I've just been to see a brand that sells pneumatic components to builders of pick-and-place machines and has them made under contract. It wants a double-acting air gripper with two parallel jaws, 50,000 a year. The gripper must bolt into machines already in service and take the fingers and switches their owners have.

**Duty**
- Each jaw travels at least 5 mm, and both move together so that the part stays centred.
- At 0.5 MPa each jaw gives 68 N opening and 45 N closing, measured 20 mm up its finger post.
- Payload is 0.46 kg, with finger friction of 0.2.
- Rate is 180 cycles a minute.
- Supply is filtered air at 0.15 to 0.7 MPa, proof 1.05 MPa.
- At rest, each jaw also withstands 147 N vertically, 1.32 N m in pitch and yaw, and 2.65 N m in roll.
- It works indoors, dry, at 5 to 60 °C.
- Limits are 60 mm long with the jaws open, 32 mm thick, 95 mm high and 280 g.

**Fixed interfaces, heights from the tail face**
- Both broad faces: two M5 threads 30 mm apart, 29 mm up, which also pass M4 bolts.
- One narrow side: two M5 threads 18.5 mm apart, 35 mm up.
- Tail: recess 21 H9, 2 mm deep, and two M5 threads on opposite corners of 32 x 18 mm.
- Other narrow side: M5 air ports at 9.5 and 23 mm, 15 mm apart across the thickness.
- Finger posts: 8 x 10 mm (+0/-0.05), 20 mm high, with M4 cross threads 5 and 14 mm from the tip. The posts stand 16 mm apart when closed.
- Switches: magnetic cylinder switches, 4 mm round and T-slot.

The maker is a general component works with machining, grinding, presswork, sheet metal, moulding and assembly. Outside it uses foundries, forges, sinterers, extruders, heat treaters and platers, and stockists of seals, bearings and fasteners.

**Design reasoning**

**What the brief asks of the mechanism**

The hard numbers are 45 N closing, where the rod takes piston area away, and the grip point 20 mm up the post, which tries to tip each jaw. For strength I use 0.7 MPa, which gives about 110 N at each jaw, and 1.05 MPa for the pressure walls. Heights are from the tail face.

**1. One 20 mm piston in line with the fingers**

Two separate pistons would not keep the part centred, so one piston drives both jaws.
- A 16 mm bore gives 201 mm² x 0.5 MPa = 100 N, or 50 N a jaw at about 1:1. That misses 68 N.
- A 25 mm bore with the same walls makes the body 32.5 mm thick, over the limit.
- A 20 mm bore gives 157 N opening. With a 10.92 mm rod it gives 110 N closing.

**2. Bell cranks turn the stroke**

A 45° wedge is simpler. At friction 0.1 and 10 N of seal drag it closes with (110 - 10)/2 x 0.9/1.1 = 41 N, too little. A steeper wedge recovers force but needs more stroke.

I use two identical levers on pivots at x = ±13, z = 47 mm. The drive pin works 13 mm from each pivot and the ball tip 12.5 mm. The levers swing from 15° inward to 10.5° outward, so 5.9 mm of piston stroke moves each jaw 5.5 mm.

Force is lowest with the fork level, at a ratio of 13/12.5 = 1.04:
- Opening: (157 - 10)/2 x 1.04 = 76 N before joint friction.
- Closing: (110 - 10)/2 x 1.04 = 52 N before joint friction.

I estimate 72 and 49 N after joint friction, and 68 and 46 N after guide drag. A 12 mm rod would start from only 47 N closing and end below 45 N.

**3. Balls carry the tipping moment**

The grip point is 25.1 mm above the lever tip. On a plain slide 20.3 mm long at friction 0.1, the couple costs 2 x 0.1 x 25.1/20.3 = 25% of the grip. That leaves 49/1.25 = 39 N, so the plain slide loses.

Each jaw runs on two rows of seven 2.381 mm balls in gothic grooves.
- Seven balls leave 3.6 mm of free groove, and the row rolls 2.8 mm. Eight would leave 1.25 mm and skid.
- At 110 N the moment is 2,760 N mm, which puts about 62 N vertically on an end ball.
- With every rated guide load added the worst way, I estimate 250 N against a static limit of 350 N. This is to be tested.

Rail and jaws are 16MnCr5, case-hardened to 60 HRC and form-ground. The rail is 53 mm long so that the feet stay inside it when open.

**4. The body is an extrusion that carries the switch grooves**

The section is 42 x 27.5 mm. The tail threads set the width: at x = 16 they leave 2.5 mm outside the thread. Four round and two T grooves come with the extrusion.

Between bore and round groove 1.5 mm remains, and 1.08 mm at the relief by the lower airway. Hoop stress there is 1.05 x 10.45/1.08 = 10 MPa. In steel the body would weigh nearly three times its estimated 92 g and break the mass limit.

**5. Closing the tail without using its mounting face**

The cover sits behind a DIN 472 circlip, just inside the 21 mm recess. At proof pressure it pushes 314 x 1.05 = 330 N. The open ring covers about 25 mm² of groove shoulder, which makes 13 MPa.

**6. The piston group clamps with one screw**

An M5 screw pulls piston, magnet plate and rod together. A rubber washer, squeezed from 1 to 0.75 mm, holds the brittle magnet. The plate bears on only 26 mm² of aluminium, so I limit the torque to 2.5 N m: about 2,500 N, or 96 MPa. Plate and rod are austenitic stainless steel and hardly disturb the magnet's field.

**7. Where the strokes end**

Closing ends when the jaws' inner stop plates meet on the centre line, with the piston still 3 mm off the cover. Opening ends when a TPU bumper meets the end of the bore.

**8. Strength of the linkage at 0.7 MPa**

- Pivot pin: an inside grip with the jaws nearly closed is worst, as the lever then leans 15°. Half the piston's 220 N gives 110/cos 15° = 114 N at the fork and, without friction, 110 x 1.04/cos³ 15° = 127 N at the ball. Together they put 191 N on the pivot. Across the 10.5 mm slot this bends the 4 mm pin to about 54 MPa.
- Lever fork: 114 N x 1.9 mm bends one prong, 1.9 x 3.2 mm at the slot's root, to about 115 MPa. In the 3 mm neck, 127 N x 2.2 mm gives about 105 MPa.
- Post at the lower M4 hole: 110 x 13.2 mm gives 23 MPa.

**9. Air**

Each M5 port feeds the bore through a 1.2 mm drilling. One stroke moves 1,850 mm³ in 1/6 s, about 10 m/s through the hole. There are no cables or hoses inside; the user brings two hoses, their check valve and the switches.

**Making it at 50,000 a year**

- Body, 6063-T6: extruded, sawn, bored, milled and anodised. The section must stay constant, with rounded groove lips.
- Cover and piston, 6061-T6: turned and anodised.
- Rod, stainless 303: turned, slotted and ground, because it runs directly in the anodised body.
- Levers, stainless 420: metal injection moulded and hardened. Only eye, fork and ball are ground.
- Pivot pins, stainless 420: cut from wire, hardened, ground and blackened.
- Rail and jaws: investment cast near to size, machined, hardened, ground and nickel plated. Raceways stay bare under grease.
- Magnet plate and stop plates, stainless 304: stamped.
- Washer, NBR: die-cut. Bumper, TPU: injection moulded.
- Bought: piston and rod seals, two O-rings, circlip, ring magnet, 28 graded balls, hardened drive pin, two dowels and all screws.

**Putting it together**

1. Fold the rod seal into its groove, lips toward the tail.
2. Press the drive pin into the rod and fit the bumper. Clamp the piston group and push it in from the tail.
3. Fit the cover with its O-ring, then the circlip.
4. Slide each lever in from its side, fork over the drive pin. Press in the pivot pins with the first wall backed.
5. Press in the dowels. They stand 1 mm off centre, so a reversed rail misses its screw holes by 2 mm.
6. Fit the stop plates, lay the balls in grease and roll the jaws into the rail.
7. Lower the guide over tips and dowels, and tighten four M3 screws to 1.1 N m.
8. Test leakage, stroke at 0.15 MPa, gaps and force.

For service, the guide lifts off as one unit, if the jaws are held so that they can't roll out and drop their balls, and the circlip gives access to the cover seal. The levers' pivot pins are pressed in, so the levers are not meant to be changed in the field.

**Check against the brief**

| Target | Verdict |
|---|---|
| 68 N opening, 45 N closing | To be tested; estimated 68 and 46 N, almost no margin. If it falls short, a 12 mm tip arm, with the pivots raised to suit, gives 4% more force and still 5.3 mm of travel |
| 5 mm a jaw, centred | Met: 5.5 mm, one piston drives both |
| 0.46 kg | To be tested with the grip; at 45 N, 2 x 0.2 x 45 = 18 N holds 4.5 N of weight. At 0.15 MPa a jaw has only (33 - 10)/2 x 1.04 = 12 N before friction, which holds 4.8 N at best, so the brand must say from what pressure it wants the full payload |
| 180 cycles a minute | To be tested |
| 0.15 to 0.7 MPa | To be tested at 0.15 MPa |
| Proof 1.05 MPa | To be tested; 10 MPa calculated hoop stress |
| Guide loads | To be tested |
| 5 to 60 °C, dry | To be tested; the loosest pivot pin fit, 0.010 mm tight, loses about 0.002 mm at 60 °C |
| 60 x 32 x 95 mm | Met: 54.0 (open) x 27.5 x 85 |
| 280 g | Met: the parts add up to about 250 g |
| Mounting, ports, posts, switches | Mounting, ports and posts met as given: M5 threads 30, 18.5 and 32 x 18 mm apart, recess 21.025 mm, ports 15 mm apart, posts 7.96 x 9.96 mm before nickel and 16 mm apart. The switch grooves are there, but whether the magnet works the owners' switches is to be tested; M4 through bolts cross the T grooves at 29 mm and block them there, while the round grooves stay free |
| 50,000 a year | Not shown yet: the processes suit it, but the hours to form-grind and gauge 50,000 rails and 100,000 jaws must be worked out against the maker's machines |

**What I accept, and what stays open**

- Grip fades when the air is dumped, as there is no spring. A part could then fall on someone, so the instructions call for a double pilot-operated check valve with a hand bleed in the user's hoses, close to the ports. The valve traps air, so they also say to dump the supply, support the part and bleed both hoses before reaching between the jaws or taking out the circlip. Before release the valve must still be tested with the gripper for holding 0.46 kg with the supply off and for 180 cycles a minute.
- The guide has no wipers, so it suits clean, dry places only.
- Balls must be picked within 0.002 mm of the size that just runs free. More preload would take the grip below its rating.
- The contact stresses hold only if the grinding wheel is dressed to the true arch, so first articles are checked for form.
- Only 0.53 mm of wall remains between the circlip groove and the round switch grooves. It lies outside the cover's O-ring and holds no air, but the extruder's tolerance on the grooves comes off it. That stays open until the thinnest wall is worked out with the extruder.

design.py (build123d, millimetres) builds the pieces and their assembly, and ends with product, the parts list, where each made piece names the folder of its shop programs. Its other words: bodies: what moves as one, the first standing still; joins: how the copies of a body hold; joints: a tree, each at 0 in the pose drawn; flexible: thin and springy; stops: copies that meet at the end of a range; loops: pins that close a linkage; order: each copy with the way it comes from, and how far; show: about six seconds of the product at work; stands: false if it is held, hung or bolted down; mounted: what a wall, door or bench holds; along: threaded on before the wire is fixed; part_of: the larger machine; yearly: how many are made in a year; spec: the ratings, loads, sizes and flows of such a product; drives: what moves each axis; tools: tool points with their payload; tolerances: datums, sizes and fits that matter, by piece.

FILE: design.py
from math import atan, cos, degrees, pi, radians, sin, sqrt, tan

from build123d import *


# Threads: major diameter, pitch, diameter of the countersink
M2, M3 = (2, 0.4, 2.6), (3, 0.5, 3.5)
M4, M5 = (4, 0.7, 4.7), (5, 0.8, 5.5)
DRILL_POINT = 140
TAP_LEAD, TAP_ROOM = 2, 1.6  # pitches past a blind hole's full thread: the bottoming tap's lead, then core hole
LEAD_IN = 0.3
EDGE = 0.2
RUNNING_PLAY = 0.04  # off the levers' tips
PIN_TIGHT = 0.02  # of the drive pin (m6) over its hole, which is reamed H7
PIVOT_TIGHT = 0.03  # of the pivot pins (h6) over their holes, which are reamed H7

# Body: extruded section
BODY_W, BODY_T, BODY_H, BODY_CORNER, BODY_EDGE = 42, 27.5, 53, 0.8, 0.3
PROFILE_R = 0.4
C_GROOVE_PITCH, C_GROOVE_Y, C_GROOVE_D, C_GROOVE_MOUTH = 14, 11.7, 4.2, 3.1  # for 4 mm round cylinder switches
T_MOUTH, T_WIDE, T_NECK_X, T_SHOULDER_X, T_FLOOR_X = 5.2, 6.4, 17.6, 16.4, 12  # for T-slot cylinder switches
T_NOTCH_X, T_NOTCH_W, T_NOTCH_DEEP = 19.2, 1.4, 0.5
SLOT_W, SLOT_FLOOR = 10.5, 40.7
ROD_ROOM_D = 12

# Body: cylinder, as cut; anodising closes each diameter by 0.025
BORE_D, BORE_END = 20, 30
BORE_LEAD = 1.5  # a ramp of 19 degrees from the recess's wall, which is wider than both free seals
PORT_RELIEF_D, PORT_RELIEF_W, PORT_RAMP = 20.9, 1.4, 1.2  # it keeps the piston seal off the lower airway's edge on its way in
RECESS_D, RECESS_DEEP = 21, 2  # locating recess of the tail, 21 H9
RECESS_BORED_D = RECESS_D + 0.05  # it ends in the middle of H9
CLIP_GROOVE_D, CLIP_GROOVE_W = 22, 1.1  # DIN 472 for a 21 bore
ROD_HOLE_D = 11
GLAND_Z, GLAND_D, GLAND_W, WIPER_D, WIPER_W = 32, 15, 3.2, 12.4, 1.2  # rod seal groove
LIP_SQUEEZE, LIP_Z, LIP_W, LIP_ROOT_W, CUP_DEEP, SEAL_RELIEF, WIPER_H = 0.25, 0.6, 0.4, 0.8, 1.5, 0.2, 0.7  # rod seal

# Body: mounting faces and ports, all ISO metric M5 x 0.8; depths are of full thread
FACE_HOLE_PITCH, FACE_HOLE_Z, MOUNT_DEEP = 30, 29, 8
FACE_CORE_D = 4.3  # ISO 273 fine for M4 through bolts, and within the minor diameter of M5-6H
SIDE_HOLE_PITCH, SIDE_HOLE_Z = 18.5, 35
TAIL_HOLES, TAIL_DEEP = [(16, 9), (-16, -9)], 10
OPEN_PORT, CLOSE_PORT, PORT_DEEP = (-7.5, 9.5), (7.5, 23), 5  # y and z
AIRWAY_D, AIRWAY_DEEP = 1.2, 15.4

# Linkage, greased at pins, forks and tips. At 0.5 MPa a jaw opens with about 72 N and closes with 49 N at the weakest place (friction 0.1, seal drag 10 N).
PIVOT_X, PIVOT_Z, PIVOT_D, PIVOT_L = 13, 47, 4, 27.3  # the pins are pressed through both walls, until the ram meets the front face
PIVOT_NOSE, EYE_D = 0.8, 4.06  # lead-in of the pins; a lever's eye runs on its pin with 0.03 of play
LEAN = 15  # of the levers, jaws closed
TIP_ARM = 12.5
STROKE = 5.9  # of the piston
DRIVE_PIN_D, DRIVE_PIN_L = 3, 10  # ISO 8734, m6
DRIVE_SEAT_D = DRIVE_PIN_D - PIN_TIGHT
DRIVE_PIN_Z = PIVOT_Z - PIVOT_X * tan(radians(LEAN))
OPEN_LEAN = degrees(atan((DRIVE_PIN_Z + STROKE - PIVOT_Z) / PIVOT_X))
TIP_X, TIP_Z = PIVOT_X - TIP_ARM * sin(radians(LEAN)), PIVOT_Z + TIP_ARM * cos(radians(LEAN))
JAW_STROKE = PIVOT_X + TIP_ARM * sin(radians(OPEN_LEAN)) - TIP_X

# Lever
HUB_D, WEB_T, BOSS_D, BOSS_W = 8, 4, 6, 6.8
GUSSET_T, GUSSET_R, GUSSET_INSET = 2, 1.8, 0.4
ARM_W, WEB_END, FORK_START, FORK_END, FORK_TIP_W, FORK_R = 7, 6.8, 5.2, 15.2, 6, 0.6
FORK_GAP, FORK_ROOT, FORK_OFFSET = 3.04, 12.3, 0.2
TIP_D, TIP_CROWN, NECK_D, NECK_L, CONE_D, CONE_START = 4, 1.3, 3, 2.2, 7.7, 1

# Rail
RAIL_L, RAIL_W, RAIL_H, RAIL_EDGE = 53, BODY_T, 9.5, 0.3
CHANNEL_W, CHANNEL_FLOOR, CHANNEL_R = 11.6, 4.4, 0.8
RELIEF_W, RELIEF_DEEP = 11.8, 0.4
DATUM_Z, DATUM_D, DATUM_DEEP = 4, 2, 0.25  # groove along the reference side
WINDOW_X, WINDOW_L, WINDOW_W = 12.5, 12, 6
RAIL_SCREW_X, RAIL_SCREW_Y, RAIL_SCREW_L = 18, 10.25, 12
RAIL_SCREWS = [(i * RAIL_SCREW_X, j * RAIL_SCREW_Y) for i, j in ((-1, -1), (1, -1), (1, 1), (-1, 1))]
RAIL_HOLE_D, COUNTERBORE_D, COUNTERBORE_DEEP = 3.4, 5.2, 3.5  # for M3 cap screws with a 4.5 head
DOWEL_D, DOWEL_L, DOWEL_PROUD = 2.5, 6, 2.4  # ISO 2338
DOWEL_X, DOWEL_Y = 1, 9.9  # one in each wall, 1.5 d from every edge; off centre, so that the rail bolts on one way only
DOWELS = FRONT_DOWEL, BACK_DOWEL = (DOWEL_X, -DOWEL_Y), (DOWEL_X, DOWEL_Y)
DOWEL_PRESS_D, DOWEL_SLIP_D, REAM_ROOM = 2.48, 2.52, 0.6  # reamed H7: tight in the body, 0.01 to 0.03 of play in the rail's round hole
DOWEL_SLOT_W, DOWEL_SLOT_BAND, DOWEL_SLOT_RUN = 2.54, 0.03, 0.6  # the front dowel places the rail; the back one stands in a slot and only squares it
DOWEL_SLIP_DEEP = DOWEL_PROUD + LEAD_IN

# Ball guide. Raceways, balls and sockets are bare steel, packed with rust-inhibiting lithium grease, NLGI 2, over their whole length.
# The raceways are form-ground. Each jaw is gauged in its rail, and takes balls (ISO 3290 G5, sorted in steps of 0.001)
# that are 0 to 0.002 over the size that just runs without play: a light preload.
BALL_D, BALLS_IN_ROW = 2.381, 7  # loose balls, 3/32 inch; a row has room to roll half the jaw's stroke
BALL_GAP = 0.4
RACE_Y, RACE_Z, RAIL_MOUTH_D = 5.4, 7.1, 3.4
JAW_MOUTH_D = BALL_D + 2 * LEAD_IN
# An end ball bears the strongest inside grip with the rated vertical load and all three rated moments on top of it.
RACE_R, CONTACT_ANGLE = 0.53 * BALL_D, 45  # gothic arch, four-point contact
ARCH_BACK = (RACE_R - BALL_D / 2) * cos(radians(CONTACT_ANGLE))  # from the ball's centre to a flank's, away from the root
ARCH_SHIFT = (RACE_R - BALL_D / 2) * sin(radians(CONTACT_ANGLE))  # and toward the other flank
ROOT_D, ROOT_GAP = 1, 0.1  # a groove along the root clears the balls and holds grease
ROOT_AT = (BALL_D - ROOT_D) / 2 + ROOT_GAP

# Jaw
OVERALL_H, CLOSED_GAP = 85, 16
POST_W, JAW_T, POST_FLAT, POST_ROOT_R, JAW_EDGE = 8, 10, 20, 0.8, 0.4
POST_UNDER = 0.04  # room for the nickel: the plated post, which locates the user's finger, is 8 x 10, both +0/-0.05
POST_GROUND_W, JAW_GROUND_T = POST_W - POST_UNDER, JAW_T - POST_UNDER
FINGER_HOLES = (5, 14)  # M4, from the tip
FOOT_L, FOOT_LIFT = 20.3, 0.5
SOCKET_DEEP, SOCKET_LEAD, SOCKET_R = 4, 0.6, 0.5
PLATE_T, PLATE_DROP, PLATE_R, EAR_R = 0.6, 0.5, 0.5, 0.8
PLATE_SCREW_PITCH, PLATE_SCREW_Z, PLATE_SCREW_L, PLATE_SCREW_HEAD, PLATE_HOLE_D = 4.6, 3.5, 4, 3, 2.5
PLATE_SCREW_RIM, PLATE_SCREW_SUNK = 0.1, 0.05  # the inner plates meet, not their screws
PLATE_THREAD_DEEP = PLATE_SCREW_L - PLATE_T + 2 * M2[1]  # full thread to two pitches past the screw's tip
PLATE_SCREW_HEAD_H = PLATE_SCREW_RIM + (PLATE_SCREW_HEAD - M2[0]) / 2
PLATE_SINK_D = PLATE_SCREW_HEAD + 2 * (PLATE_SCREW_RIM + PLATE_SCREW_SUNK)
JAW_X, JAW_Z = (CLOSED_GAP + POST_W) / 2, BODY_H + CHANNEL_FLOOR + FOOT_LIFT
JAW_H = OVERALL_H - JAW_Z
FOOT_H = JAW_H - POST_FLAT - POST_ROOT_R
FOOT_IN = PLATE_T - JAW_X
FOOT_OUT = FOOT_IN + FOOT_L
FOOT_ENDS = ((-1, FOOT_IN), (1, FOOT_OUT))
SOCKET_X = TIP_X - JAW_X
JAW_RACE_Z = BODY_H + RACE_Z - JAW_Z

# Rear cover and circlip
COVER_Z = RECESS_DEEP + CLIP_GROOVE_W
COVER_PLAY, COVER_FLANGE, COVER_RIM, COVER_H, COVER_LIP_D = 0.1, 0.6, 4.8, 5.2, 17
COVER_CONE = 1.4  # it stops the cover in the bore's lead-in, 0.2 past its place on the circlip
COVER_POCKETS = [(15.4, 3.4), (11, 2)]  # diameter and floor
COVER_RING_D, COVER_CORD, COVER_GROOVE_Z, COVER_GROOVE_W = 17.5, 1.5, 2.1, 1.9  # the groove lies wholly past the bore's lead-in
BORE_MOUTH_Z = COVER_Z + COVER_FLANGE
CLIP_T, CLIP_INSIDE_D, CLIP_OFFSET, CLIP_LUG_D, CLIP_EYE_D, CLIP_EYE_AT, CLIP_EYE_ANGLE = 1, 18.2, 0.5, 3.8, 2, 8.7, 38  # DIN 472

# Piston group
PISTON_D, PISTON_H, PISTON_HOLE_D, HEAD_ROOM_D, HEAD_ROOM_DEEP = 19.8, 5.2, 5.2, 11, 2.8
SEAL_ROOT_D, SEAL_GROOVE_W, SEAL_W, SEAL_SQUEEZE = 14, 2.6, 2.2, 0.4
MAGNET_D, MAGNET_BORE, MAGNET_T, MAGNET_PLAY = 16, 11, 3, 0.3
WASHER_T, WASHER_SQUEEZE, MAGNET_PLATE_T, MAGNET_PLATE_BORE = 1, 0.25, 2, 8.3
SPIGOT_D, SPIGOT_L, SPIGOT_PLAY, SPIGOT_SEAT = 8, 5, 0.1, 3.2
INNER_RING_D, INNER_CORD, INNER_GROOVE_W, INNER_LAND = 6.5, 1, 1.4, 0.8
BUMPER_T, BUMPER_BORE, BEAD_H, BEAD_W = 1.8, 10.1, 0.4, 1
ROD_NECK_D, ROD_NECK_L = 10.4, 1.8  # its shoulder keeps the bumper on the magnet plate
ROD_D = ROD_HOLE_D - 0.08  # ground h6; 0.05 to 0.09 of play is left in the anodised hole
ROD_L, ROD_SLOT_W, ROD_SLOT_DEEP, ROD_NOSE, ROD_THREAD_DEEP = 24.3, 7.2, 8.3, 0.8, 11.4
PISTON_SCREW_L = 18
PISTON_HUB_TOP = PISTON_H + WASHER_T - WASHER_SQUEEZE + MAGNET_T
PISTON_L = PISTON_HUB_TOP + SPIGOT_L
INNER_GROOVE_Z = PISTON_L - INNER_LAND - INNER_GROOVE_W
ROD_Z = BORE_END - STROKE - BUMPER_T
PISTON_Z = ROD_Z - MAGNET_PLATE_T - PISTON_HUB_TOP

ON_BASE = (Align.CENTER, Align.CENTER, Align.MIN)
HANGING = (Align.CENTER, Align.CENTER, Align.MAX)
FROM_CORNER = (Align.MIN, Align.MIN)
UPRIGHT = (Align.CENTER, Align.MIN)


def point_length(d):
    return d / 2 / tan(radians(DRILL_POINT / 2))


def turned(outline):
    """A solid of revolution about Z from (diameter, z) corners."""
    with BuildPart() as solid:
        with BuildSketch(Plane.XZ):
            Polygon(*[(d / 2, z) for d, z in outline], align=None)
        revolve(axis=Axis.Z)
    return solid.part


def tap_depth(thread, full):
    """How far the tap's tip goes to leave so much full thread."""
    return full + TAP_LEAD * thread[1]


def tapped_hole(thread, full):
    """Countersink, thread with its run-out, core hole and drill point, down from z = 0."""
    (d, pitch, sink), deep = thread, tap_depth(thread, full)
    core, floor = d - pitch, deep + TAP_ROOM * pitch
    return turned([(0, 0), (sink, 0), (d, (d - sink) / 2), (d, -deep), (core, -deep), (core, -floor), (0, -floor - point_length(core))])


def dowel_hole(d, deep):
    """Lead-in, reamed seat, pilot hole and drill point, down from z = 0."""
    pilot, floor = DOWEL_D - 0.1, deep + REAM_ROOM
    return turned([(0, 0), (d + 2 * LEAD_IN, 0), (d, -LEAD_IN), (d, -deep), (pilot, -deep), (pilot, -floor), (0, -floor - point_length(pilot))])


def body_section():
    with BuildSketch() as round_groove:
        Circle(C_GROOVE_D / 2)
        Rectangle(BODY_T / 2 - C_GROOVE_Y, C_GROOVE_MOUTH, align=(Align.MIN, Align.CENTER))
        with Locations((BODY_T / 2 - C_GROOVE_Y, 0)):
            Rectangle(C_GROOVE_D, C_GROOVE_D, align=(Align.MIN, Align.CENTER))
        fillet([v for v in round_groove.vertices() if abs(abs(v.Y) - C_GROOVE_MOUTH / 2) < 0.01], PROFILE_R)
    with BuildSketch() as t_groove:
        wall = [(BODY_W, T_WIDE), (BODY_W / 2, T_WIDE), (BODY_W / 2, T_MOUTH / 2), (T_NECK_X, T_MOUTH / 2), (T_SHOULDER_X, T_WIDE / 2), (T_FLOOR_X, T_WIDE / 2)]
        Polygon(*wall, *[(x, -y) for x, y in reversed(wall)], align=None)
        fillet([v for v in t_groove.vertices() if abs(v.Y) < T_MOUTH], PROFILE_R)
    with BuildSketch() as section:
        RectangleRounded(BODY_W, BODY_T, BODY_CORNER)
        for j in (-1, 1):
            with Locations((0, j * C_GROOVE_Y)), GridLocations(C_GROOVE_PITCH, 0, 2, 1):
                add(round_groove.sketch, rotation=j * 90, mode=Mode.SUBTRACT)
        with PolarLocations(0, 2):
            add(t_groove.sketch, mode=Mode.SUBTRACT)
        with Locations((T_NOTCH_X, -T_MOUTH / 2)):
            Polygon((-T_NOTCH_W / 2, 0), (0, -T_NOTCH_DEEP), (T_NOTCH_W / 2, 0), align=None, mode=Mode.SUBTRACT)
    return section.sketch


# The cylinder from the tail inward: (diameter, z)
BORE_OUTLINE = [(RECESS_BORED_D + 2 * LEAD_IN, 0), (RECESS_BORED_D, LEAD_IN), (RECESS_BORED_D, BORE_MOUTH_Z),
                (BORE_D, BORE_MOUTH_Z + BORE_LEAD), (BORE_D, BORE_END), (ROD_HOLE_D + 2 * LEAD_IN, BORE_END), (ROD_HOLE_D, BORE_END + LEAD_IN)]
PORT_RELIEF_Z = OPEN_PORT[1] - PORT_RELIEF_W / 2
PORT_RELIEF = [(BORE_D, PORT_RELIEF_Z - PORT_RAMP), (PORT_RELIEF_D, PORT_RELIEF_Z), (PORT_RELIEF_D, PORT_RELIEF_Z + PORT_RELIEF_W),
               (BORE_D, PORT_RELIEF_Z + PORT_RELIEF_W + PORT_RAMP)]
WIPER_Z = GLAND_Z + GLAND_W
GLAND = [(ROD_HOLE_D, GLAND_Z - EDGE), (ROD_HOLE_D + 2 * EDGE, GLAND_Z), (GLAND_D, GLAND_Z), (GLAND_D, WIPER_Z), (WIPER_D, WIPER_Z),
         (WIPER_D, WIPER_Z + WIPER_W), (ROD_HOLE_D + 2 * EDGE, WIPER_Z + WIPER_W), (ROD_HOLE_D, WIPER_Z + WIPER_W + EDGE)]
RAIL_THREAD_DEEP = RAIL_SCREW_L - (RAIL_H - COUNTERBORE_DEEP) + 1


def make_body():
    section = body_section()
    cylinder = turned([(0, 0), *BORE_OUTLINE, (ROD_HOLE_D, BODY_H), (0, BODY_H)])
    undercuts = [turned([(0, outline[0][1]), *outline, (0, outline[-1][1])]) for outline in (PORT_RELIEF, GLAND)]
    mount_hole, tail_hole, port = (tapped_hole(M5, deep) for deep in (MOUNT_DEEP, TAIL_DEEP, PORT_DEEP))
    rail_hole, dowel_seat = tapped_hole(M3, RAIL_THREAD_DEEP), dowel_hole(DOWEL_PRESS_D, DOWEL_L - DOWEL_PROUD)
    top, port_side = Plane.XY.offset(BODY_H), Plane.YZ.offset(BODY_W / 2)
    with BuildPart() as body:
        # The section, with a chamfer round the outside of both ends
        with BuildSketch():
            RectangleRounded(BODY_W, BODY_T, BODY_CORNER)
        extrude(amount=BODY_H)
        chamfer(body.faces().filter_by(Axis.Z).edges(), BODY_EDGE)
        extrude(section, BODY_H, mode=Mode.INTERSECT)
        # Cylinder, with the airway's relief and the grooves for rod seal and circlip
        add(cylinder, mode=Mode.SUBTRACT)
        add(undercuts, mode=Mode.SUBTRACT)
        with Locations((0, 0, RECESS_DEEP)):
            Cylinder(CLIP_GROOVE_D / 2, CLIP_GROOVE_W, align=ON_BASE, mode=Mode.SUBTRACT)
        # Lever slot
        with BuildSketch(top):
            Rectangle(BODY_W, SLOT_W)
            Circle(ROD_ROOM_D / 2)
        extrude(amount=SLOT_FLOOR - BODY_H, mode=Mode.SUBTRACT)
        # Broad faces: pivot holes, and mounting threads whose cores pass M4 bolts
        with BuildSketch(Plane.XZ):
            with Locations((-PIVOT_X, PIVOT_Z), (PIVOT_X, PIVOT_Z)):
                Circle(PIVOT_D / 2)
            with Locations((-FACE_HOLE_PITCH / 2, FACE_HOLE_Z), (FACE_HOLE_PITCH / 2, FACE_HOLE_Z)):
                Circle(FACE_CORE_D / 2)
        extrude(amount=BODY_T / 2, both=True, mode=Mode.SUBTRACT)
        for i in (-1, 1):
            for j in (-1, 1):
                with Locations(Plane((i * FACE_HOLE_PITCH / 2, j * BODY_T / 2, FACE_HOLE_Z), z_dir=(0, j, 0))):
                    add(mount_hole, mode=Mode.SUBTRACT)
                with Locations(Plane((i * PIVOT_X, j * BODY_T / 2, PIVOT_Z), z_dir=(0, j, 0))):
                    Cone(PIVOT_D / 2, PIVOT_D / 2 + EDGE, EDGE, align=HANGING, mode=Mode.SUBTRACT)
        # Mounting side and tail
        with Locations(*[Plane((-BODY_W / 2, j * SIDE_HOLE_PITCH / 2, SIDE_HOLE_Z), z_dir=(-1, 0, 0)) for j in (-1, 1)]):
            add(mount_hole, mode=Mode.SUBTRACT)
        with Locations(*[Plane((x, y, 0), z_dir=(0, 0, -1)) for x, y in TAIL_HOLES]):
            add(tail_hole, mode=Mode.SUBTRACT)
        # Air ports and their drillings into the bore
        with Locations(port_side), Locations(OPEN_PORT, CLOSE_PORT):
            add(port, mode=Mode.SUBTRACT)
            Hole(AIRWAY_D / 2, AIRWAY_DEEP)
        # Top face: rail screws and dowels
        with Locations(top):
            with Locations(*RAIL_SCREWS):
                add(rail_hole, mode=Mode.SUBTRACT)
            with Locations(*DOWELS):
                add(dowel_seat, mode=Mode.SUBTRACT)
    return body.part


def raceway(side):
    """Gothic arch about a ball's centre, its root toward side: each hollow flank touches the ball at the contact angle."""
    with BuildSketch() as groove:
        with Locations((-side * ARCH_BACK, -ARCH_SHIFT)):
            Circle(RACE_R)
        with Locations((-side * ARCH_BACK, ARCH_SHIFT)):
            Circle(RACE_R, mode=Mode.INTERSECT)
        with Locations((side * ROOT_AT, 0)):
            Circle(ROOT_D / 2)
    return groove.sketch


def rail_section(stock=0):
    """The channel without its raceways; stock is added above and below."""
    with BuildSketch() as section:
        with Locations((0, -stock)):
            Rectangle(RAIL_W, RAIL_H + 2 * stock, align=UPRIGHT)
        with Locations((0, CHANNEL_FLOOR)):
            RectangleRounded(CHANNEL_W, RAIL_H, CHANNEL_R, align=UPRIGHT, mode=Mode.SUBTRACT)
        with Locations((0, -stock)):
            Trapezoid(RELIEF_W + 2 * stock, RELIEF_DEEP + stock, 45, align=UPRIGHT, mode=Mode.SUBTRACT)
    return section.sketch


def rail_windows():
    with BuildSketch() as windows:
        with GridLocations(2 * WINDOW_X, 0, 2, 1):
            SlotOverall(WINDOW_L, WINDOW_W)
    return windows.sketch


def make_rail():
    section, windows, races = rail_section(), rail_windows(), {side: raceway(side) for side in (-1, 1)}
    dowel_seat = dowel_hole(DOWEL_SLIP_D, DOWEL_SLIP_DEEP)
    with BuildPart() as rail:
        extrude(Plane.YZ * section, RAIL_L / 2, both=True)
        ends = rail.faces().filter_by(Axis.X).edges()
        long_edges = [e for e in rail.edges().filter_by(Axis.X) if e.center().Z > RACE_Z or abs(e.center().Y) > RAIL_SCREW_Y]
        chamfer([*ends, *long_edges], RAIL_EDGE)
        # Raceways, with a lead-in for the balls at each end, and the datum groove
        with BuildSketch(Plane.YZ):
            for side, race in races.items():
                with Locations((side * RACE_Y, RACE_Z)):
                    add(race)
            with Locations((RAIL_W / 2 + DATUM_D / 2 - DATUM_DEEP, DATUM_Z)):
                Circle(DATUM_D / 2)
        extrude(amount=RAIL_L / 2, both=True, mode=Mode.SUBTRACT)
        with Locations(*[Plane((i * RAIL_L / 2, j * RACE_Y, RACE_Z), x_dir=(0, -j, 0), z_dir=(i, 0, 0)) for i in (-1, 1) for j in (-1, 1)]):
            Cone(0, RAIL_MOUTH_D / 2, RAIL_MOUTH_D / 2, align=HANGING, mode=Mode.SUBTRACT)
        # Lever windows and screw holes
        extrude(windows, CHANNEL_FLOOR, mode=Mode.SUBTRACT)
        with Locations(Plane.XY.offset(RAIL_H)), Locations(*RAIL_SCREWS):
            CounterBoreHole(RAIL_HOLE_D / 2, COUNTERBORE_D / 2, COUNTERBORE_DEEP)
        # A hole for the front dowel and a slot for the back one
        with Locations(Plane((*FRONT_DOWEL, 0), z_dir=(0, 0, -1))):
            add(dowel_seat, mode=Mode.SUBTRACT)
        with BuildSketch(), Locations(BACK_DOWEL):
            SlotCenterToCenter(DOWEL_SLOT_RUN, DOWEL_SLOT_W, rotation=90)
        extrude(amount=DOWEL_SLIP_DEEP, mode=Mode.SUBTRACT)
        chamfer(rail.edges(Select.LAST).group_by(Axis.Z)[0], LEAD_IN)
    return rail.part


def jaw_outline(stock=0):
    """The inverted T; stock is added at the foot's ends."""
    with BuildSketch() as outline:
        with Locations((FOOT_IN - stock, 0)):
            Rectangle(FOOT_L + 2 * stock, FOOT_H, align=FROM_CORNER)
        Rectangle(POST_GROUND_W, JAW_H, align=UPRIGHT)
        fillet([v for v in outline.vertices().group_by(Axis.Y)[1] if abs(v.X) < POST_W], POST_ROOT_R)
        fillet(outline.vertices().group_by(Axis.Y)[-1], JAW_EDGE)
        if not stock:
            chamfer([v for v in outline.vertices().group_by(Axis.Y)[1] if abs(v.X) > POST_W], JAW_EDGE)
    return outline.sketch


def make_jaw():
    outline, races = jaw_outline(), {side: raceway(-side) for side in (-1, 1)}
    screw_hole = tapped_hole(M2, PLATE_THREAD_DEEP)
    with BuildPart() as jaw:
        extrude(Plane.XZ * outline, JAW_GROUND_T / 2, both=True)
        chamfer(jaw.faces().filter_by(Axis.Y).edges(), EDGE)
        # Raceways, with a lead-in for the balls at each end
        with BuildSketch(Plane.YZ.offset(FOOT_IN)):
            for side, race in races.items():
                with Locations((side * RACE_Y, JAW_RACE_Z)):
                    add(race)
        extrude(amount=FOOT_L, mode=Mode.SUBTRACT)
        with Locations(*[Plane((end, j * RACE_Y, JAW_RACE_Z), x_dir=(0, j, 0), z_dir=(way, 0, 0)) for way, end in FOOT_ENDS for j in (-1, 1)]):
            Cone(0, JAW_MOUTH_D / 2, JAW_MOUTH_D / 2, align=HANGING, mode=Mode.SUBTRACT)
        # Socket for the lever's tip
        with Locations(Plane((SOCKET_X, 0, 0), z_dir=(0, 0, -1))):
            CounterSinkHole(TIP_D / 2, TIP_D / 2 + SOCKET_LEAD, SOCKET_DEEP, 90)
        fillet(jaw.faces().sort_by_distance((SOCKET_X, 0, SOCKET_DEEP))[0].edges(), SOCKET_R)
        # Finger threads, ISO metric M4 x 0.7, and the threads for the stop plates
        for way, end in FOOT_ENDS:
            with Locations(*[Plane((way * POST_GROUND_W / 2, 0, JAW_H - down), z_dir=(way, 0, 0)) for down in FINGER_HOLES]):
                CounterSinkHole(M4[0] / 2, M4[2] / 2, POST_W, 90)
            with Locations(*[Plane((end, j * PLATE_SCREW_PITCH / 2, PLATE_SCREW_Z), z_dir=(way, 0, 0)) for j in (-1, 1)]):
                add(screw_hole, mode=Mode.SUBTRACT)
    return jaw.part


def stop_plate_corners():
    """(x, y, radius) round the plate; an ear reaches into each raceway."""
    apex = RACE_Y + EAR_R * sqrt(2)
    flank = apex - JAW_T / 2
    half = [(apex - JAW_RACE_Z, 0, PLATE_R), (apex, JAW_RACE_Z, EAR_R), (JAW_T / 2, JAW_RACE_Z + flank, PLATE_R), (JAW_T / 2, FOOT_H - PLATE_DROP, PLATE_R)]
    return half + [(-x, y, r) for x, y, r in reversed(half)]


def make_stop_plate():
    corners = stop_plate_corners()
    with BuildPart() as plate:
        with BuildSketch() as outline:
            Polygon(*[(x, y) for x, y, _ in corners], align=None)
            for x, y, radius in corners:
                fillet(outline.vertices().sort_by_distance((x, y, 0))[0], radius)
        extrude(amount=PLATE_T)
        with Locations((0, PLATE_SCREW_Z, PLATE_T)), GridLocations(PLATE_SCREW_PITCH, 0, 2, 1):
            CounterSinkHole(PLATE_HOLE_D / 2, PLATE_SINK_D / 2, counter_sink_angle=90)
    return plate.part


def fork_outline(stock=0):
    with BuildSketch() as fork:
        side = [(-FORK_START, ARM_W / 2), (-WEB_END, ARM_W / 2), (-FORK_END, FORK_TIP_W / 2)]
        Polygon(*side, *[(x, -y) for x, y in reversed(side)], align=None)
        with Locations((-FORK_END, 0)):
            SlotOverall(2 * (FORK_END - FORK_ROOT) + FORK_GAP, FORK_GAP - 2 * stock, mode=Mode.SUBTRACT)
        fillet(fork.vertices().group_by(Axis.X)[0], FORK_R)
    return fork.sketch


def make_lever(stock=0):
    """Bell crank about Z: ball tip along +Y, fork along -X. Stock is left for grinding in the eye, in the fork and on the ball."""
    fork = fork_outline(stock)
    ball = (TIP_D - RUNNING_PLAY) / 2 + stock
    throat = (NECK_D / 2, TIP_ARM - sqrt(ball**2 - (NECK_D / 2) ** 2))
    crown = (sqrt(ball**2 - TIP_CROWN**2), TIP_ARM + TIP_CROWN)
    with BuildPart() as lever:
        # Conical arm with its ball, flatted to the web
        with BuildSketch():
            with BuildLine():
                Polyline(crown, (0, crown[1]), (0, CONE_START), (CONE_D / 2, CONE_START), (NECK_D / 2, TIP_ARM - NECK_L), throat)
                ThreePointArc(throat, (ball, TIP_ARM), crown)
            make_face()
        revolve(axis=Axis.Y)
        with Locations((0, 0, WEB_T), (0, 0, -WEB_T)):
            Box(HUB_D, 2 * (TIP_ARM - NECK_L), WEB_T, mode=Mode.SUBTRACT)
        # Hub, web and bosses
        with BuildSketch():
            Circle(HUB_D / 2)
            Polygon((0, HUB_D / 2), (-WEB_END, ARM_W / 2), (-WEB_END, -ARM_W / 2), (0, -HUB_D / 2), align=None)
        extrude(amount=WEB_T / 2, both=True)
        Cylinder(BOSS_D / 2, BOSS_W)
        # Gusset in the crook between the arms
        with BuildSketch() as gusset:
            Polygon((0, 0), (0, HUB_D / 2), (-WEB_END, ARM_W / 2), (-WEB_END, 0), align=None)
            Polygon((0, CONE_START), (0, TIP_ARM - NECK_L), (GUSSET_INSET - NECK_D / 2, TIP_ARM - NECK_L), (GUSSET_INSET - CONE_D / 2, CONE_START), align=None)
            fillet(gusset.vertices().sort_by_distance((-HUB_D / 2, HUB_D / 2, 0))[0], GUSSET_R)
        extrude(amount=GUSSET_T / 2, both=True)
        # The fork lies to one side, so that two levers overlap in the rod
        extrude(Plane.XY.offset(-BOSS_W / 2) * fork, BOSS_W / 2 - FORK_OFFSET, dir=(0, 0, 1))
        with Locations(*[Plane((0, 0, way * BOSS_W / 2), z_dir=(0, 0, way)) for way in (-1, 1)]):
            CounterSinkHole(EYE_D / 2 - stock, EYE_D / 2 + LEAD_IN, BOSS_W, 90)
    return lever.part


def pin(d, length, lead, nose=None):
    """Each end narrows by lead a side, over the length nose or at 45 degrees."""
    nose = nose or lead
    return turned([(0, 0), (d - 2 * lead, 0), (d, nose), (d, length - nose), (d - 2 * lead, length), (0, length)])


def make_pivot_pin():
    return pin(PIVOT_D + PIVOT_TIGHT, PIVOT_L, EDGE, PIVOT_NOSE)


def make_drive_pin():
    return pin(DRIVE_PIN_D, DRIVE_PIN_L, LEAD_IN)


def make_dowel():
    return pin(DOWEL_D, DOWEL_L, DOWEL_D / 10)


# Turned outlines: (diameter, z), z rising
FLANGE_D, PLUG_D = RECESS_D - COVER_PLAY, BORE_D - COVER_PLAY
COVER_OUTLINE = [(FLANGE_D - 2 * EDGE, 0), (FLANGE_D, EDGE), (FLANGE_D, COVER_FLANGE), (PLUG_D, COVER_FLANGE + COVER_CONE), (PLUG_D, COVER_RIM - LEAD_IN),
                 (PLUG_D - 2 * LEAD_IN, COVER_RIM), (COVER_LIP_D + 2 * (COVER_H - COVER_RIM), COVER_RIM), (COVER_LIP_D, COVER_H)]
PISTON_HUB_D, PISTON_NOSE_D = MAGNET_BORE - MAGNET_PLAY, SPIGOT_D - SPIGOT_PLAY
PISTON_OUTLINE = [(PISTON_D - 2 * LEAD_IN, 0), (PISTON_D, LEAD_IN), (PISTON_D, PISTON_H - LEAD_IN), (PISTON_D - 2 * LEAD_IN, PISTON_H),
                  (PISTON_HUB_D, PISTON_H), (PISTON_HUB_D, PISTON_HUB_TOP - LEAD_IN), (PISTON_HUB_D - 2 * LEAD_IN, PISTON_HUB_TOP),
                  (PISTON_NOSE_D, PISTON_HUB_TOP), (PISTON_NOSE_D, PISTON_L - LEAD_IN), (PISTON_NOSE_D - 2 * LEAD_IN, PISTON_L)]
ROD_OUTLINE = [(ROD_NECK_D - 2 * EDGE, 0), (ROD_NECK_D, EDGE), (ROD_NECK_D, ROD_NECK_L), (ROD_D, ROD_NECK_L),
               (ROD_D, ROD_L - ROD_NOSE), (ROD_D - ROD_NOSE, ROD_L)]


def make_rear_cover():
    disc = turned([(0, 0), *COVER_OUTLINE, (0, COVER_H)])
    with BuildPart() as cover:
        add(disc)
        with BuildSketch(Plane.XZ):
            with Locations((COVER_RING_D / 2, COVER_GROOVE_Z)):
                Rectangle(COVER_CORD, COVER_GROOVE_W, align=FROM_CORNER)
        revolve(axis=Axis.Z, mode=Mode.SUBTRACT)
        for d, floor in COVER_POCKETS:
            with Locations((0, 0, COVER_H)):
                Hole(d / 2, COVER_H - floor)
    return cover.part


def make_piston():
    blank = turned([(0, 0), *PISTON_OUTLINE, (0, PISTON_L)])
    with BuildPart() as piston:
        add(blank)
        with BuildSketch(Plane.XZ):
            with Locations((SEAL_ROOT_D / 2, (PISTON_H - SEAL_GROOVE_W) / 2)):
                Rectangle(PISTON_D / 2, SEAL_GROOVE_W, align=FROM_CORNER)
            with Locations((INNER_RING_D / 2, INNER_GROOVE_Z)):
                Rectangle(INNER_CORD, INNER_GROOVE_W, align=FROM_CORNER)
        revolve(axis=Axis.Z, mode=Mode.SUBTRACT)
        with Locations(Plane((0, 0, 0), z_dir=(0, 0, -1))):
            CounterBoreHole(PISTON_HOLE_D / 2, HEAD_ROOM_D / 2, HEAD_ROOM_DEEP)
            Cone(HEAD_ROOM_D / 2, HEAD_ROOM_D / 2 + LEAD_IN, LEAD_IN, align=HANGING, mode=Mode.SUBTRACT)
    return piston.part


def make_rod():
    blank, thread = turned([(0, 0), *ROD_OUTLINE, (0, ROD_L)]), tapped_hole(M5, ROD_THREAD_DEEP - SPIGOT_SEAT)
    with BuildPart() as rod:
        add(blank)
        # Seat for the piston's spigot, and the thread behind it
        with Locations(Plane((0, 0, 0), z_dir=(0, 0, -1))):
            CounterSinkHole(SPIGOT_D / 2, SPIGOT_D / 2 + LEAD_IN, SPIGOT_SEAT, 60)
        with Locations(Plane((0, 0, SPIGOT_SEAT), z_dir=(0, 0, -1))):
            add(thread, mode=Mode.SUBTRACT)
        # Slot for both forks, with a lead-in, and the seat of the drive pin
        with BuildSketch(Plane.YZ):
            side = [(ROD_SLOT_W / 2, ROD_L - ROD_SLOT_DEEP), (ROD_SLOT_W / 2, ROD_L - LEAD_IN), (ROD_SLOT_W / 2 + LEAD_IN, ROD_L)]
            Polygon(*side, *[(-y, z) for y, z in reversed(side)], align=None)
        extrude(amount=ROD_D, both=True, mode=Mode.SUBTRACT)
        with Locations(Plane((0, -ROD_D / 2, DRIVE_PIN_Z - ROD_Z), z_dir=(0, -1, 0))):
            CounterSinkHole(DRIVE_SEAT_D / 2, DRIVE_PIN_D / 2 + LEAD_IN, ROD_D, 90)
    return rod.part


def flat_ring(outside, inside, thick):
    with BuildPart() as ring:
        with BuildSketch():
            Circle(outside / 2)
            Circle(inside / 2, mode=Mode.SUBTRACT)
        extrude(amount=thick)
    return ring.part


def make_magnet():
    return flat_ring(MAGNET_D, MAGNET_BORE, MAGNET_T)


def make_magnet_washer():
    """At its free thickness."""
    return flat_ring(MAGNET_D, MAGNET_BORE, WASHER_T)


def make_magnet_plate():
    return flat_ring(MAGNET_D, MAGNET_PLATE_BORE, MAGNET_PLATE_T)


def make_bumper():
    """A ring that grips the rod's neck; its bead meets the end of the bore."""
    inside, outside, shoulder = BUMPER_BORE / 2, MAGNET_D / 2, BUMPER_T - BEAD_H
    middle = (ROD_D / 2 + outside) / 2
    with BuildPart() as bumper:
        with BuildSketch(Plane.XZ):
            with BuildLine():
                ring = Polyline((middle - BEAD_W / 2, shoulder), (inside, shoulder), (inside, 0), (outside, 0), (outside, shoulder), (middle + BEAD_W / 2, shoulder))
                ThreePointArc(ring @ 1, (middle, BUMPER_T), ring @ 0)
            make_face()
        revolve(axis=Axis.Z)
    return bumper.part


def make_piston_seal():
    """Waisted double-acting ring, at its free size."""
    inside, outside = SEAL_ROOT_D / 2, BORE_D / 2 + SEAL_SQUEEZE
    with BuildPart() as seal:
        with BuildSketch(Plane.XZ):
            with Locations(((inside + outside) / 2, 0)):
                RectangleRounded(outside - inside, SEAL_W, 0.4 * SEAL_W)
                with GridLocations(0, 1.4 * SEAL_W, 1, 2):
                    Circle(SEAL_W / 3, mode=Mode.SUBTRACT)
        revolve(axis=Axis.Z)
    return seal.part


def make_rod_seal():
    """U-ring with a wiper lip, at its free size; the lips point down, toward the pressure."""
    rod, wall = ROD_HOLE_D / 2, GLAND_D / 2
    lip = [(SEAL_RELIEF, CUP_DEEP), (-LIP_SQUEEZE, LIP_Z), (LIP_W, SEAL_RELIEF), (LIP_ROOT_W, CUP_DEEP)]
    wiper = [(LIP_W, 0), (SEAL_RELIEF, WIPER_H), (-SEAL_RELIEF, WIPER_H - SEAL_RELIEF), (SEAL_RELIEF, -WIPER_H)]
    with BuildPart() as seal:
        with BuildSketch(Plane.XZ):
            Polygon(*[(rod + r, z) for r, z in lip], *[(wall - r, z) for r, z in reversed(lip)], (wall - SEAL_RELIEF, GLAND_W),
                    *[(rod + r, GLAND_W + z) for r, z in wiper], align=None)
        revolve(axis=Axis.Z)
    return seal.part


def o_ring(bore, cord):
    with BuildPart() as ring:
        Torus((bore + cord) / 2, cord / 2)
    return ring.part


def make_cover_o_ring():
    return o_ring(COVER_RING_D, COVER_CORD)


def make_inner_o_ring():
    return o_ring(INNER_RING_D, INNER_CORD)


def make_circlip():
    gap = CLIP_GROOVE_D * tan(radians(CLIP_EYE_ANGLE))
    with BuildPart() as clip:
        with BuildSketch():
            Circle(CLIP_GROOVE_D / 2)
            with Locations((0, CLIP_OFFSET)):
                Circle(CLIP_INSIDE_D / 2, mode=Mode.SUBTRACT)
            Polygon((0, 0), (gap, CLIP_GROOVE_D), (-gap, CLIP_GROOVE_D), align=None, mode=Mode.SUBTRACT)
            with PolarLocations(CLIP_EYE_AT, 2, 90 - CLIP_EYE_ANGLE, 2 * CLIP_EYE_ANGLE, endpoint=True):
                Circle(CLIP_LUG_D / 2)
                Circle(CLIP_EYE_D / 2, mode=Mode.SUBTRACT)
        extrude(amount=CLIP_T)
    return clip.part


def make_ball():
    with BuildPart() as ball:
        Sphere(BALL_D / 2)
    return ball.part


def cap_screw(d, length, head, key):
    with BuildPart() as screw:
        Cylinder(head / 2, d, align=ON_BASE)
        Cylinder(d / 2, length, align=HANGING)
        rims = screw.edges().filter_by(GeomType.CIRCLE).sort_by(Axis.Z)
        chamfer([rims[0], rims[-1]], d / 10)
        with BuildSketch(Plane.XY.offset(d)):
            RegularPolygon(key / 2, 6, major_radius=False)
        extrude(amount=-0.55 * d, mode=Mode.SUBTRACT)
    return screw.part


def make_piston_screw():
    return cap_screw(M5[0], PISTON_SCREW_L, head=8.5, key=4)


def make_rail_screw():
    return cap_screw(M3[0], RAIL_SCREW_L, head=4.5, key=2.5)


def make_plate_screw(cross=(1.8, 0.45), cross_deep=0.7):
    d = M2[0]
    blank = turned([(0, 0), (PLATE_SCREW_HEAD, 0), (PLATE_SCREW_HEAD, -PLATE_SCREW_RIM), (d, -PLATE_SCREW_HEAD_H),
                    (d, EDGE - PLATE_SCREW_L), (d - 2 * EDGE, -PLATE_SCREW_L), (0, -PLATE_SCREW_L)])
    with BuildPart() as screw:
        add(blank)
        with BuildSketch():
            Rectangle(*cross)
            Rectangle(*cross, rotation=90)
        extrude(amount=-cross_deep, taper=10, mode=Mode.SUBTRACT)
    return screw.part

if __name__ == "__main__":
    jaw, lever, stop_plate, plate_screw, ball = make_jaw(), make_lever(), make_stop_plate(), make_plate_screw(), make_ball()
    pivot_pin, dowel, rail_screw = make_pivot_pin(), make_dowel(), make_rail_screw()
    sides = [Rot(0, 0, 0), Rot(0, 0, 180)]  # right, left
    foot_ends = [side * Plane((JAW_X + end, 0, JAW_Z), x_dir=(0, way, 0), z_dir=(way, 0, 0)).location for side in sides for way, end in FOOT_ENDS]
    ball_places = [Pos(JAW_X + FOOT_IN + (k + 1) * (BALL_D + BALL_GAP) - BALL_D / 2, j * RACE_Y, BODY_H + RACE_Z) for k in range(BALLS_IN_ROW) for j in (-1, 1)]
    assembly = Compound(children=[
        Location((0, 0, 0)) * make_body(),  # Body-1
        Location((0, 0, COVER_Z)) * make_rear_cover(),  # Rear cover-1
        Location((0, 0, COVER_Z + COVER_GROOVE_Z + COVER_CORD / 2)) * make_cover_o_ring(),  # Cover O-ring-1
        Location((0, 0, COVER_Z - CLIP_T)) * make_circlip(),  # Circlip-1
        Location((0, 0, GLAND_Z)) * make_rod_seal(),  # Rod seal-1
        Location((0, 0, PISTON_Z)) * make_piston(),  # Piston-1
        Location((0, 0, PISTON_Z + PISTON_H / 2)) * make_piston_seal(),  # Piston seal-1
        Location((0, 0, PISTON_Z + INNER_GROOVE_Z + INNER_GROOVE_W / 2)) * make_inner_o_ring(),  # Inner O-ring-1
        Location((0, 0, PISTON_Z + PISTON_H)) * make_magnet_washer(),  # Magnet washer-1
        Location((0, 0, PISTON_Z + PISTON_HUB_TOP - MAGNET_T)) * make_magnet(),  # Magnet-1
        Location((0, 0, PISTON_Z + PISTON_HUB_TOP)) * make_magnet_plate(),  # Magnet plate-1
        Location((0, 0, ROD_Z)) * make_bumper(),  # Bumper-1
        Location((0, 0, ROD_Z)) * make_rod(),  # Rod-1
        Location((0, 0, PISTON_Z + HEAD_ROOM_DEEP), (180, 0, 0)) * make_piston_screw(),  # Piston screw-1
        Location((0, DRIVE_PIN_L / 2, DRIVE_PIN_Z), (90, 0, 0)) * make_drive_pin(),  # Drive pin-1
        *[side * Location((PIVOT_X, 0, PIVOT_Z), (90, 0, LEAN)) * lever for side in sides],  # Lever
        *[Location((i * PIVOT_X, -BODY_T / 2, PIVOT_Z), (-90, 0, 0)) * pivot_pin for i in (1, -1)],  # Pivot pin
        *[Location((x, y, BODY_H + DOWEL_PROUD - DOWEL_L)) * dowel for x, y in DOWELS],  # Dowel
        Location((0, 0, BODY_H)) * make_rail(),  # Rail-1
        *[Location((x, y, BODY_H + RAIL_H - COUNTERBORE_DEEP)) * rail_screw for x, y in RAIL_SCREWS],  # Rail screw
        *[side * Location((JAW_X, 0, JAW_Z)) * jaw for side in sides],  # Jaw
        *[end * stop_plate for end in foot_ends],  # Stop plate
        *[end * Pos(j * PLATE_SCREW_PITCH / 2, PLATE_SCREW_Z, PLATE_T - PLATE_SCREW_SUNK) * plate_screw for end in foot_ends for j in (-1, 1)],  # Plate screw
        *[side * place * ball for side in sides for place in ball_places],  # Ball
    ])


def copies(piece, first, last):
    return [f"{piece}-{n}" for n in range(first, last + 1)]


def put(names, way, travel):
    return {"put": [names] if isinstance(names, str) else names, "from": way, "travel": travel}


def jaw_steps(n, way):
    """Jaw n gets both plates, and a magazine lays a whole row of balls into the grease of each raceway.
    A loading sleeve of the rail's section keeps the rows in while the jaw rolls on them into the rail's lead-ins."""
    first_ball = 2 * BALLS_IN_ROW * (n - 1) + 1
    balls, steps = copies("Ball", first_ball, first_ball + 2 * BALLS_IN_ROW - 1), [{"put": [f"Jaw-{n}"]}]
    for plate, end in ((2 * n - 1, -way), (2 * n, way)):
        steps += [put(f"Stop plate-{plate}", [end, 0, 0], 10), put(copies("Plate screw", 2 * plate - 1, 2 * plate), [end, 0, 0], 10)]
    steps += [put(balls[0::2], [0, -way, 0], 10), put(balls[1::2], [0, way, 0], 10)]
    return [{"group": f"jaw {n}", "steps": steps}, put(f"@jaw {n}", [way, 0, 0], 35)]


UP, DOWN, FRONT = [0, 0, 1], [0, 0, -1], [0, -1, 0]
SIDES = (("right", 1), ("left", -1))
FORK_WAY = {way: [way * cos(radians(LEAN)), 0, sin(radians(LEAN))] for _, way in SIDES}
GRIP_Z = JAW_Z + FOOT_H + 20  # the rated grip point
RATED_MPA, MOST_MPA, PROOF_MPA = 0.5, 0.7, 1.05
PUSH_AREA, PULL_AREA = pi * BORE_D**2 / 4, pi * (BORE_D**2 - ROD_D**2) / 4
OPENING_N, CLOSING_N = 68, 45  # of each jaw, at the rated pressure
MOST_GRIP_N = 110  # what the linkage gives each jaw, opening at the highest pressure
GUIDE_N, GUIDE_ROLL_NMM = 147, 2650  # static limits of each jaw
NBR = {"material": "rubber NBR", "finish": "black rubber"}

# Supply: air at 0.15 to 0.7 MPa from an outside 5/2 valve; the lower port opens the jaws, the upper one closes them.
# The gripper has no electrics: the piston's magnet works cylinder switches that the user slides into the grooves.
product = {
    "name": "Pneumatic parallel gripper, 20 mm bore",
    "yearly": 50000,
    "pieces": {
        "Body": {"folder": "body", "material": "aluminium 6063-T6", "finish": "#d4d4d7 matt anodised aluminium"},
        "Rear cover": {"folder": "rear_cover", "material": "aluminium 6061-T6", "finish": "anodised aluminium"},
        "Piston": {"folder": "piston", "material": "aluminium 6061-T6", "finish": "anodised aluminium"},
        "Rod": {"folder": "rod", "material": "stainless steel 303", "finish": "stainless steel"},
        "Magnet washer": {"folder": "magnet_washer", **NBR},
        "Magnet plate": {"folder": "magnet_plate", "material": "stainless steel 304", "finish": "stainless steel"},
        "Bumper": {"folder": "bumper", "material": "TPU", "finish": "#d9c98f plastic"},
        "Lever": {"folder": "lever", "material": "stainless steel 420", "finish": "stainless steel"},
        "Pivot pin": {"folder": "pivot_pin", "material": "stainless steel 420", "finish": "blackened steel"},
        "Rail": {"folder": "rail", "material": "case-hardening steel 16MnCr5", "finish": "#b9b3a9 matt nickel"},
        "Jaw": {"folder": "jaw", "material": "case-hardening steel 16MnCr5", "finish": "#b9b3a9 matt nickel"},
        "Stop plate": {"folder": "stop_plate", "material": "stainless steel 304", "finish": "stainless steel"},
        "Cover O-ring": {"bought": f"ORING {COVER_RING_D}x{COVER_CORD}", **NBR},
        "Inner O-ring": {"bought": f"ORING {INNER_RING_D}x{INNER_CORD}", **NBR},
        "Piston seal": {"bought": "double-acting pneumatic piston seal NBR 20 x 14 x 2.2", "grams": 0.4, **NBR},
        "Rod seal": {"bought": "pneumatic rod lip seal with wiper NBR 11 x 15 x 3.7", "grams": 0.25, **NBR},
        "Circlip": {"bought": "internal circlip DIN 472 21 x 1", "material": "spring steel", "finish": "blackened steel", "grams": 0.9, "flexible": True},
        "Magnet": {"bought": "ring magnet NdFeB 16 x 11 x 3, axial", "material": "NdFeB", "finish": "nickel", "grams": 2.4},
        "Ball": {"bought": f"BALL {BALL_D}"},
        "Dowel": {"bought": f"ISO2338 {DOWEL_D}x{DOWEL_L}", "finish": "stainless steel"},
        "Drive pin": {"bought": f"hardened dowel pin ISO 8734 {DRIVE_PIN_D}x{DRIVE_PIN_L}, C1 stainless", "material": "stainless steel 420", "finish": "stainless steel", "grams": 0.55},
        # All screws are set with threadlocker, by torque: the piston screw to 2.5 N m, the rail screws to 1.1, the plate screws to 0.15
        "Piston screw": {"bought": f"ISO4762 M5x{PISTON_SCREW_L}"},
        "Rail screw": {"bought": f"small-head socket cap screw M3x{RAIL_SCREW_L}, head 4.5", "material": "alloy steel 42CrMo4", "finish": "nickel", "grams": 0.9,
                       "threads": [{"male": True, "d": M3[0], "pitch": M3[1], "from": [0, 0, 0], "to": [0, 0, -RAIL_SCREW_L]}]},
        "Plate screw": {"bought": "small-head countersunk screw JCIS 10-70 M2x4, cross recess", "material": "bolt steel 23MnB4", "finish": "nickel", "grams": 0.1,
                        "threads": [{"male": True, "d": M2[0], "pitch": M2[1], "from": [0, 0, -PLATE_SCREW_HEAD_H], "to": [0, 0, -PLATE_SCREW_L]}]},
    },
    "bodies": {
        "frame": ["Body-1"],
        "piston": ["Piston-1", "Piston seal-1", "Inner O-ring-1", "Magnet washer-1", "Magnet-1", "Magnet plate-1", "Bumper-1", "Rod-1", "Piston screw-1", "Drive pin-1"],
        "right lever": ["Lever-1"],
        "left lever": ["Lever-2"],
        "right jaw": ["Jaw-1", *copies("Stop plate", 1, 2), *copies("Plate screw", 1, 4), *copies("Ball", 1, 2 * BALLS_IN_ROW)],
        "left jaw": ["Jaw-2", *copies("Stop plate", 3, 4), *copies("Plate screw", 5, 8), *copies("Ball", 2 * BALLS_IN_ROW + 1, 4 * BALLS_IN_ROW)],
    },
    "joins": [["Drive pin-1", "Rod-1", "press"], ["Dowel-1", "Body-1", "press"], ["Dowel-2", "Body-1", "press"], ["Bumper-1", "Rod-1", "press"],
              ["Pivot pin-1", "Body-1", "press"], ["Pivot pin-2", "Body-1", "press"]],
    "joints": [
        {"name": "piston", "type": "slide", "on": "frame", "moves": "piston", "at": [0, 0, BORE_END], "axis": UP, "range": [0, STROKE]},
        *[{"name": f"{side} lever", "type": "hinge", "on": "frame", "moves": f"{side} lever", "at": [way * PIVOT_X, 0, PIVOT_Z], "axis": [0, way, 0], "range": [0, LEAN + OPEN_LEAN]} for side, way in SIDES],
        *[{"name": f"{side} jaw", "type": "slide", "on": "frame", "moves": f"{side} jaw", "at": [way * JAW_X, 0, BODY_H + RACE_Z], "axis": [way, 0, 0], "range": [0, JAW_STROKE]} for side, way in SIDES],
    ],
    "loops": [
        *[{"between": [f"{side} lever", "piston"], "type": "slot", "at": [0, 0, DRIVE_PIN_Z], "axis": [0, 1, 0], "along": FORK_WAY[way]} for side, way in SIDES],
        *[{"between": [f"{side} jaw", f"{side} lever"], "type": "slot", "at": [way * TIP_X, 0, TIP_Z], "axis": [0, 1, 0], "along": UP} for side, way in SIDES],
    ],
    "stops": [{"joint": "piston", "at": 0, "between": ["Stop plate-1", "Stop plate-3"]}, {"joint": "piston", "at": STROKE, "between": ["Bumper-1", "Body-1"]}],
    "drives": [{"joint": "piston", "by": ["Body-1", "Piston-1"], "rated": round(PULL_AREA * RATED_MPA), "peak": round(PULL_AREA * MOST_MPA), "speed": 35, "brake": False}],
    "tools": [{"on": "Jaw-1", "at": [CLOSED_GAP / 2, 0, GRIP_Z], "payload_kg": 0.46}],
    # While a pin is pressed, a forked blade in the slot backs the wall that it passes first
    "order": [
        {"put": ["Body-1"]},
        put("Rod seal-1", DOWN, 45),  # greased, and folded to a kidney 9 across in a three-pin fitting tool
        {"group": "piston", "steps": [
            {"put": ["Piston-1"]}, put("Piston seal-1", DOWN, 10), put("Inner O-ring-1", UP, 10),
            put("Magnet washer-1", UP, 15), put("Magnet-1", UP, 15), put("Magnet plate-1", UP, 15),
            {"group": "rod", "steps": [{"put": ["Rod-1"]}, put("Drive pin-1", FRONT, 15), put("Bumper-1", DOWN, 10)]},
            put("@rod", UP, 15), put("Piston screw-1", DOWN, 30)]},
        put("@piston", DOWN, 55),
        {"group": "cover", "steps": [{"put": ["Rear cover-1"]}, put("Cover O-ring-1", UP, 10)]},
        put("@cover", DOWN, 15), put("Circlip-1", DOWN, 10),
        put("Lever-1", FORK_WAY[1], 30), put("Lever-2", FORK_WAY[-1], 30),
        put(copies("Pivot pin", 1, 2), FRONT, 35), put(copies("Dowel", 1, 2), UP, 15),
        {"group": "guide", "steps": [{"put": ["Rail-1"]}, *jaw_steps(1, 1), *jaw_steps(2, -1)]},
        put("@guide", UP, 20), put(copies("Rail screw", 1, 4), UP, 40),
    ],
    "show": [{"move": {"piston": to}, "seconds": seconds} for seconds in (1.4, 0.9, 0.4, 0.3) for to in (STROKE, 0)],
    # The rail is gauged from its base, its dowel hole and one flank of its dowel slot
    "tolerances": {"Rail": {"datums": [[-RAIL_SCREW_X / 2, -DOWEL_Y, 0], [*FRONT_DOWEL, DOWEL_PROUD / 2], [DOWEL_X - DOWEL_SLOT_W / 2, DOWEL_Y, DOWEL_PROUD / 2]],
                            "features": [{"at": [DOWEL_X + DOWEL_SLOT_W / 2, DOWEL_Y, DOWEL_PROUD / 2], "place": DOWEL_SLOT_BAND}]}},
    "part_of": "pick-and-place machine",
    "mounted": ["Body-1"],
    "stands": False,
    "spec": {
        "size": [RAIL_L, BODY_T, OVERALL_H],
        "grams": 236,
        "mates": [["Body-1", "M5"], ["Jaw-1", "M4"], ["Jaw-2", "M4"]],
        "work": [{"drive": "piston", "by": "fluid", "out": out, "travel": 5, "newtons": 2 * newtons, "rated": round(area * RATED_MPA)}
                 for out, newtons, area in (("right jaw", OPENING_N, PUSH_AREA), ("left jaw", CLOSING_N, PULL_AREA))],
        "loads": [{"in": "Body-1", "bar": 10 * PROOF_MPA}, {"on": "Jaw-1", "newtons": GUIDE_N, "way": DOWN, "at": [JAW_X, 0, OVERALL_H]},
                  {"on": "Jaw-1", "newtons": round(GUIDE_ROLL_NMM / (GRIP_Z - BODY_H - RACE_Z)), "way": FRONT, "at": [JAW_X, JAW_T / 2, GRIP_Z]},
                  {"on": "Jaw-2", "newtons": MOST_GRIP_N, "way": [1, 0, 0], "at": [-JAW_X - POST_W / 2, 0, GRIP_Z]}],
        "flows": [{"of": "air", "bar": 10 * MOST_MPA, "in": [BODY_W / 2 - 1, *port], "out": [-(MAGNET_D + BORE_D) / 4, 0, port[1]], "bore": 1} for port in (OPEN_PORT, CLOSE_PORT)],
    },
}
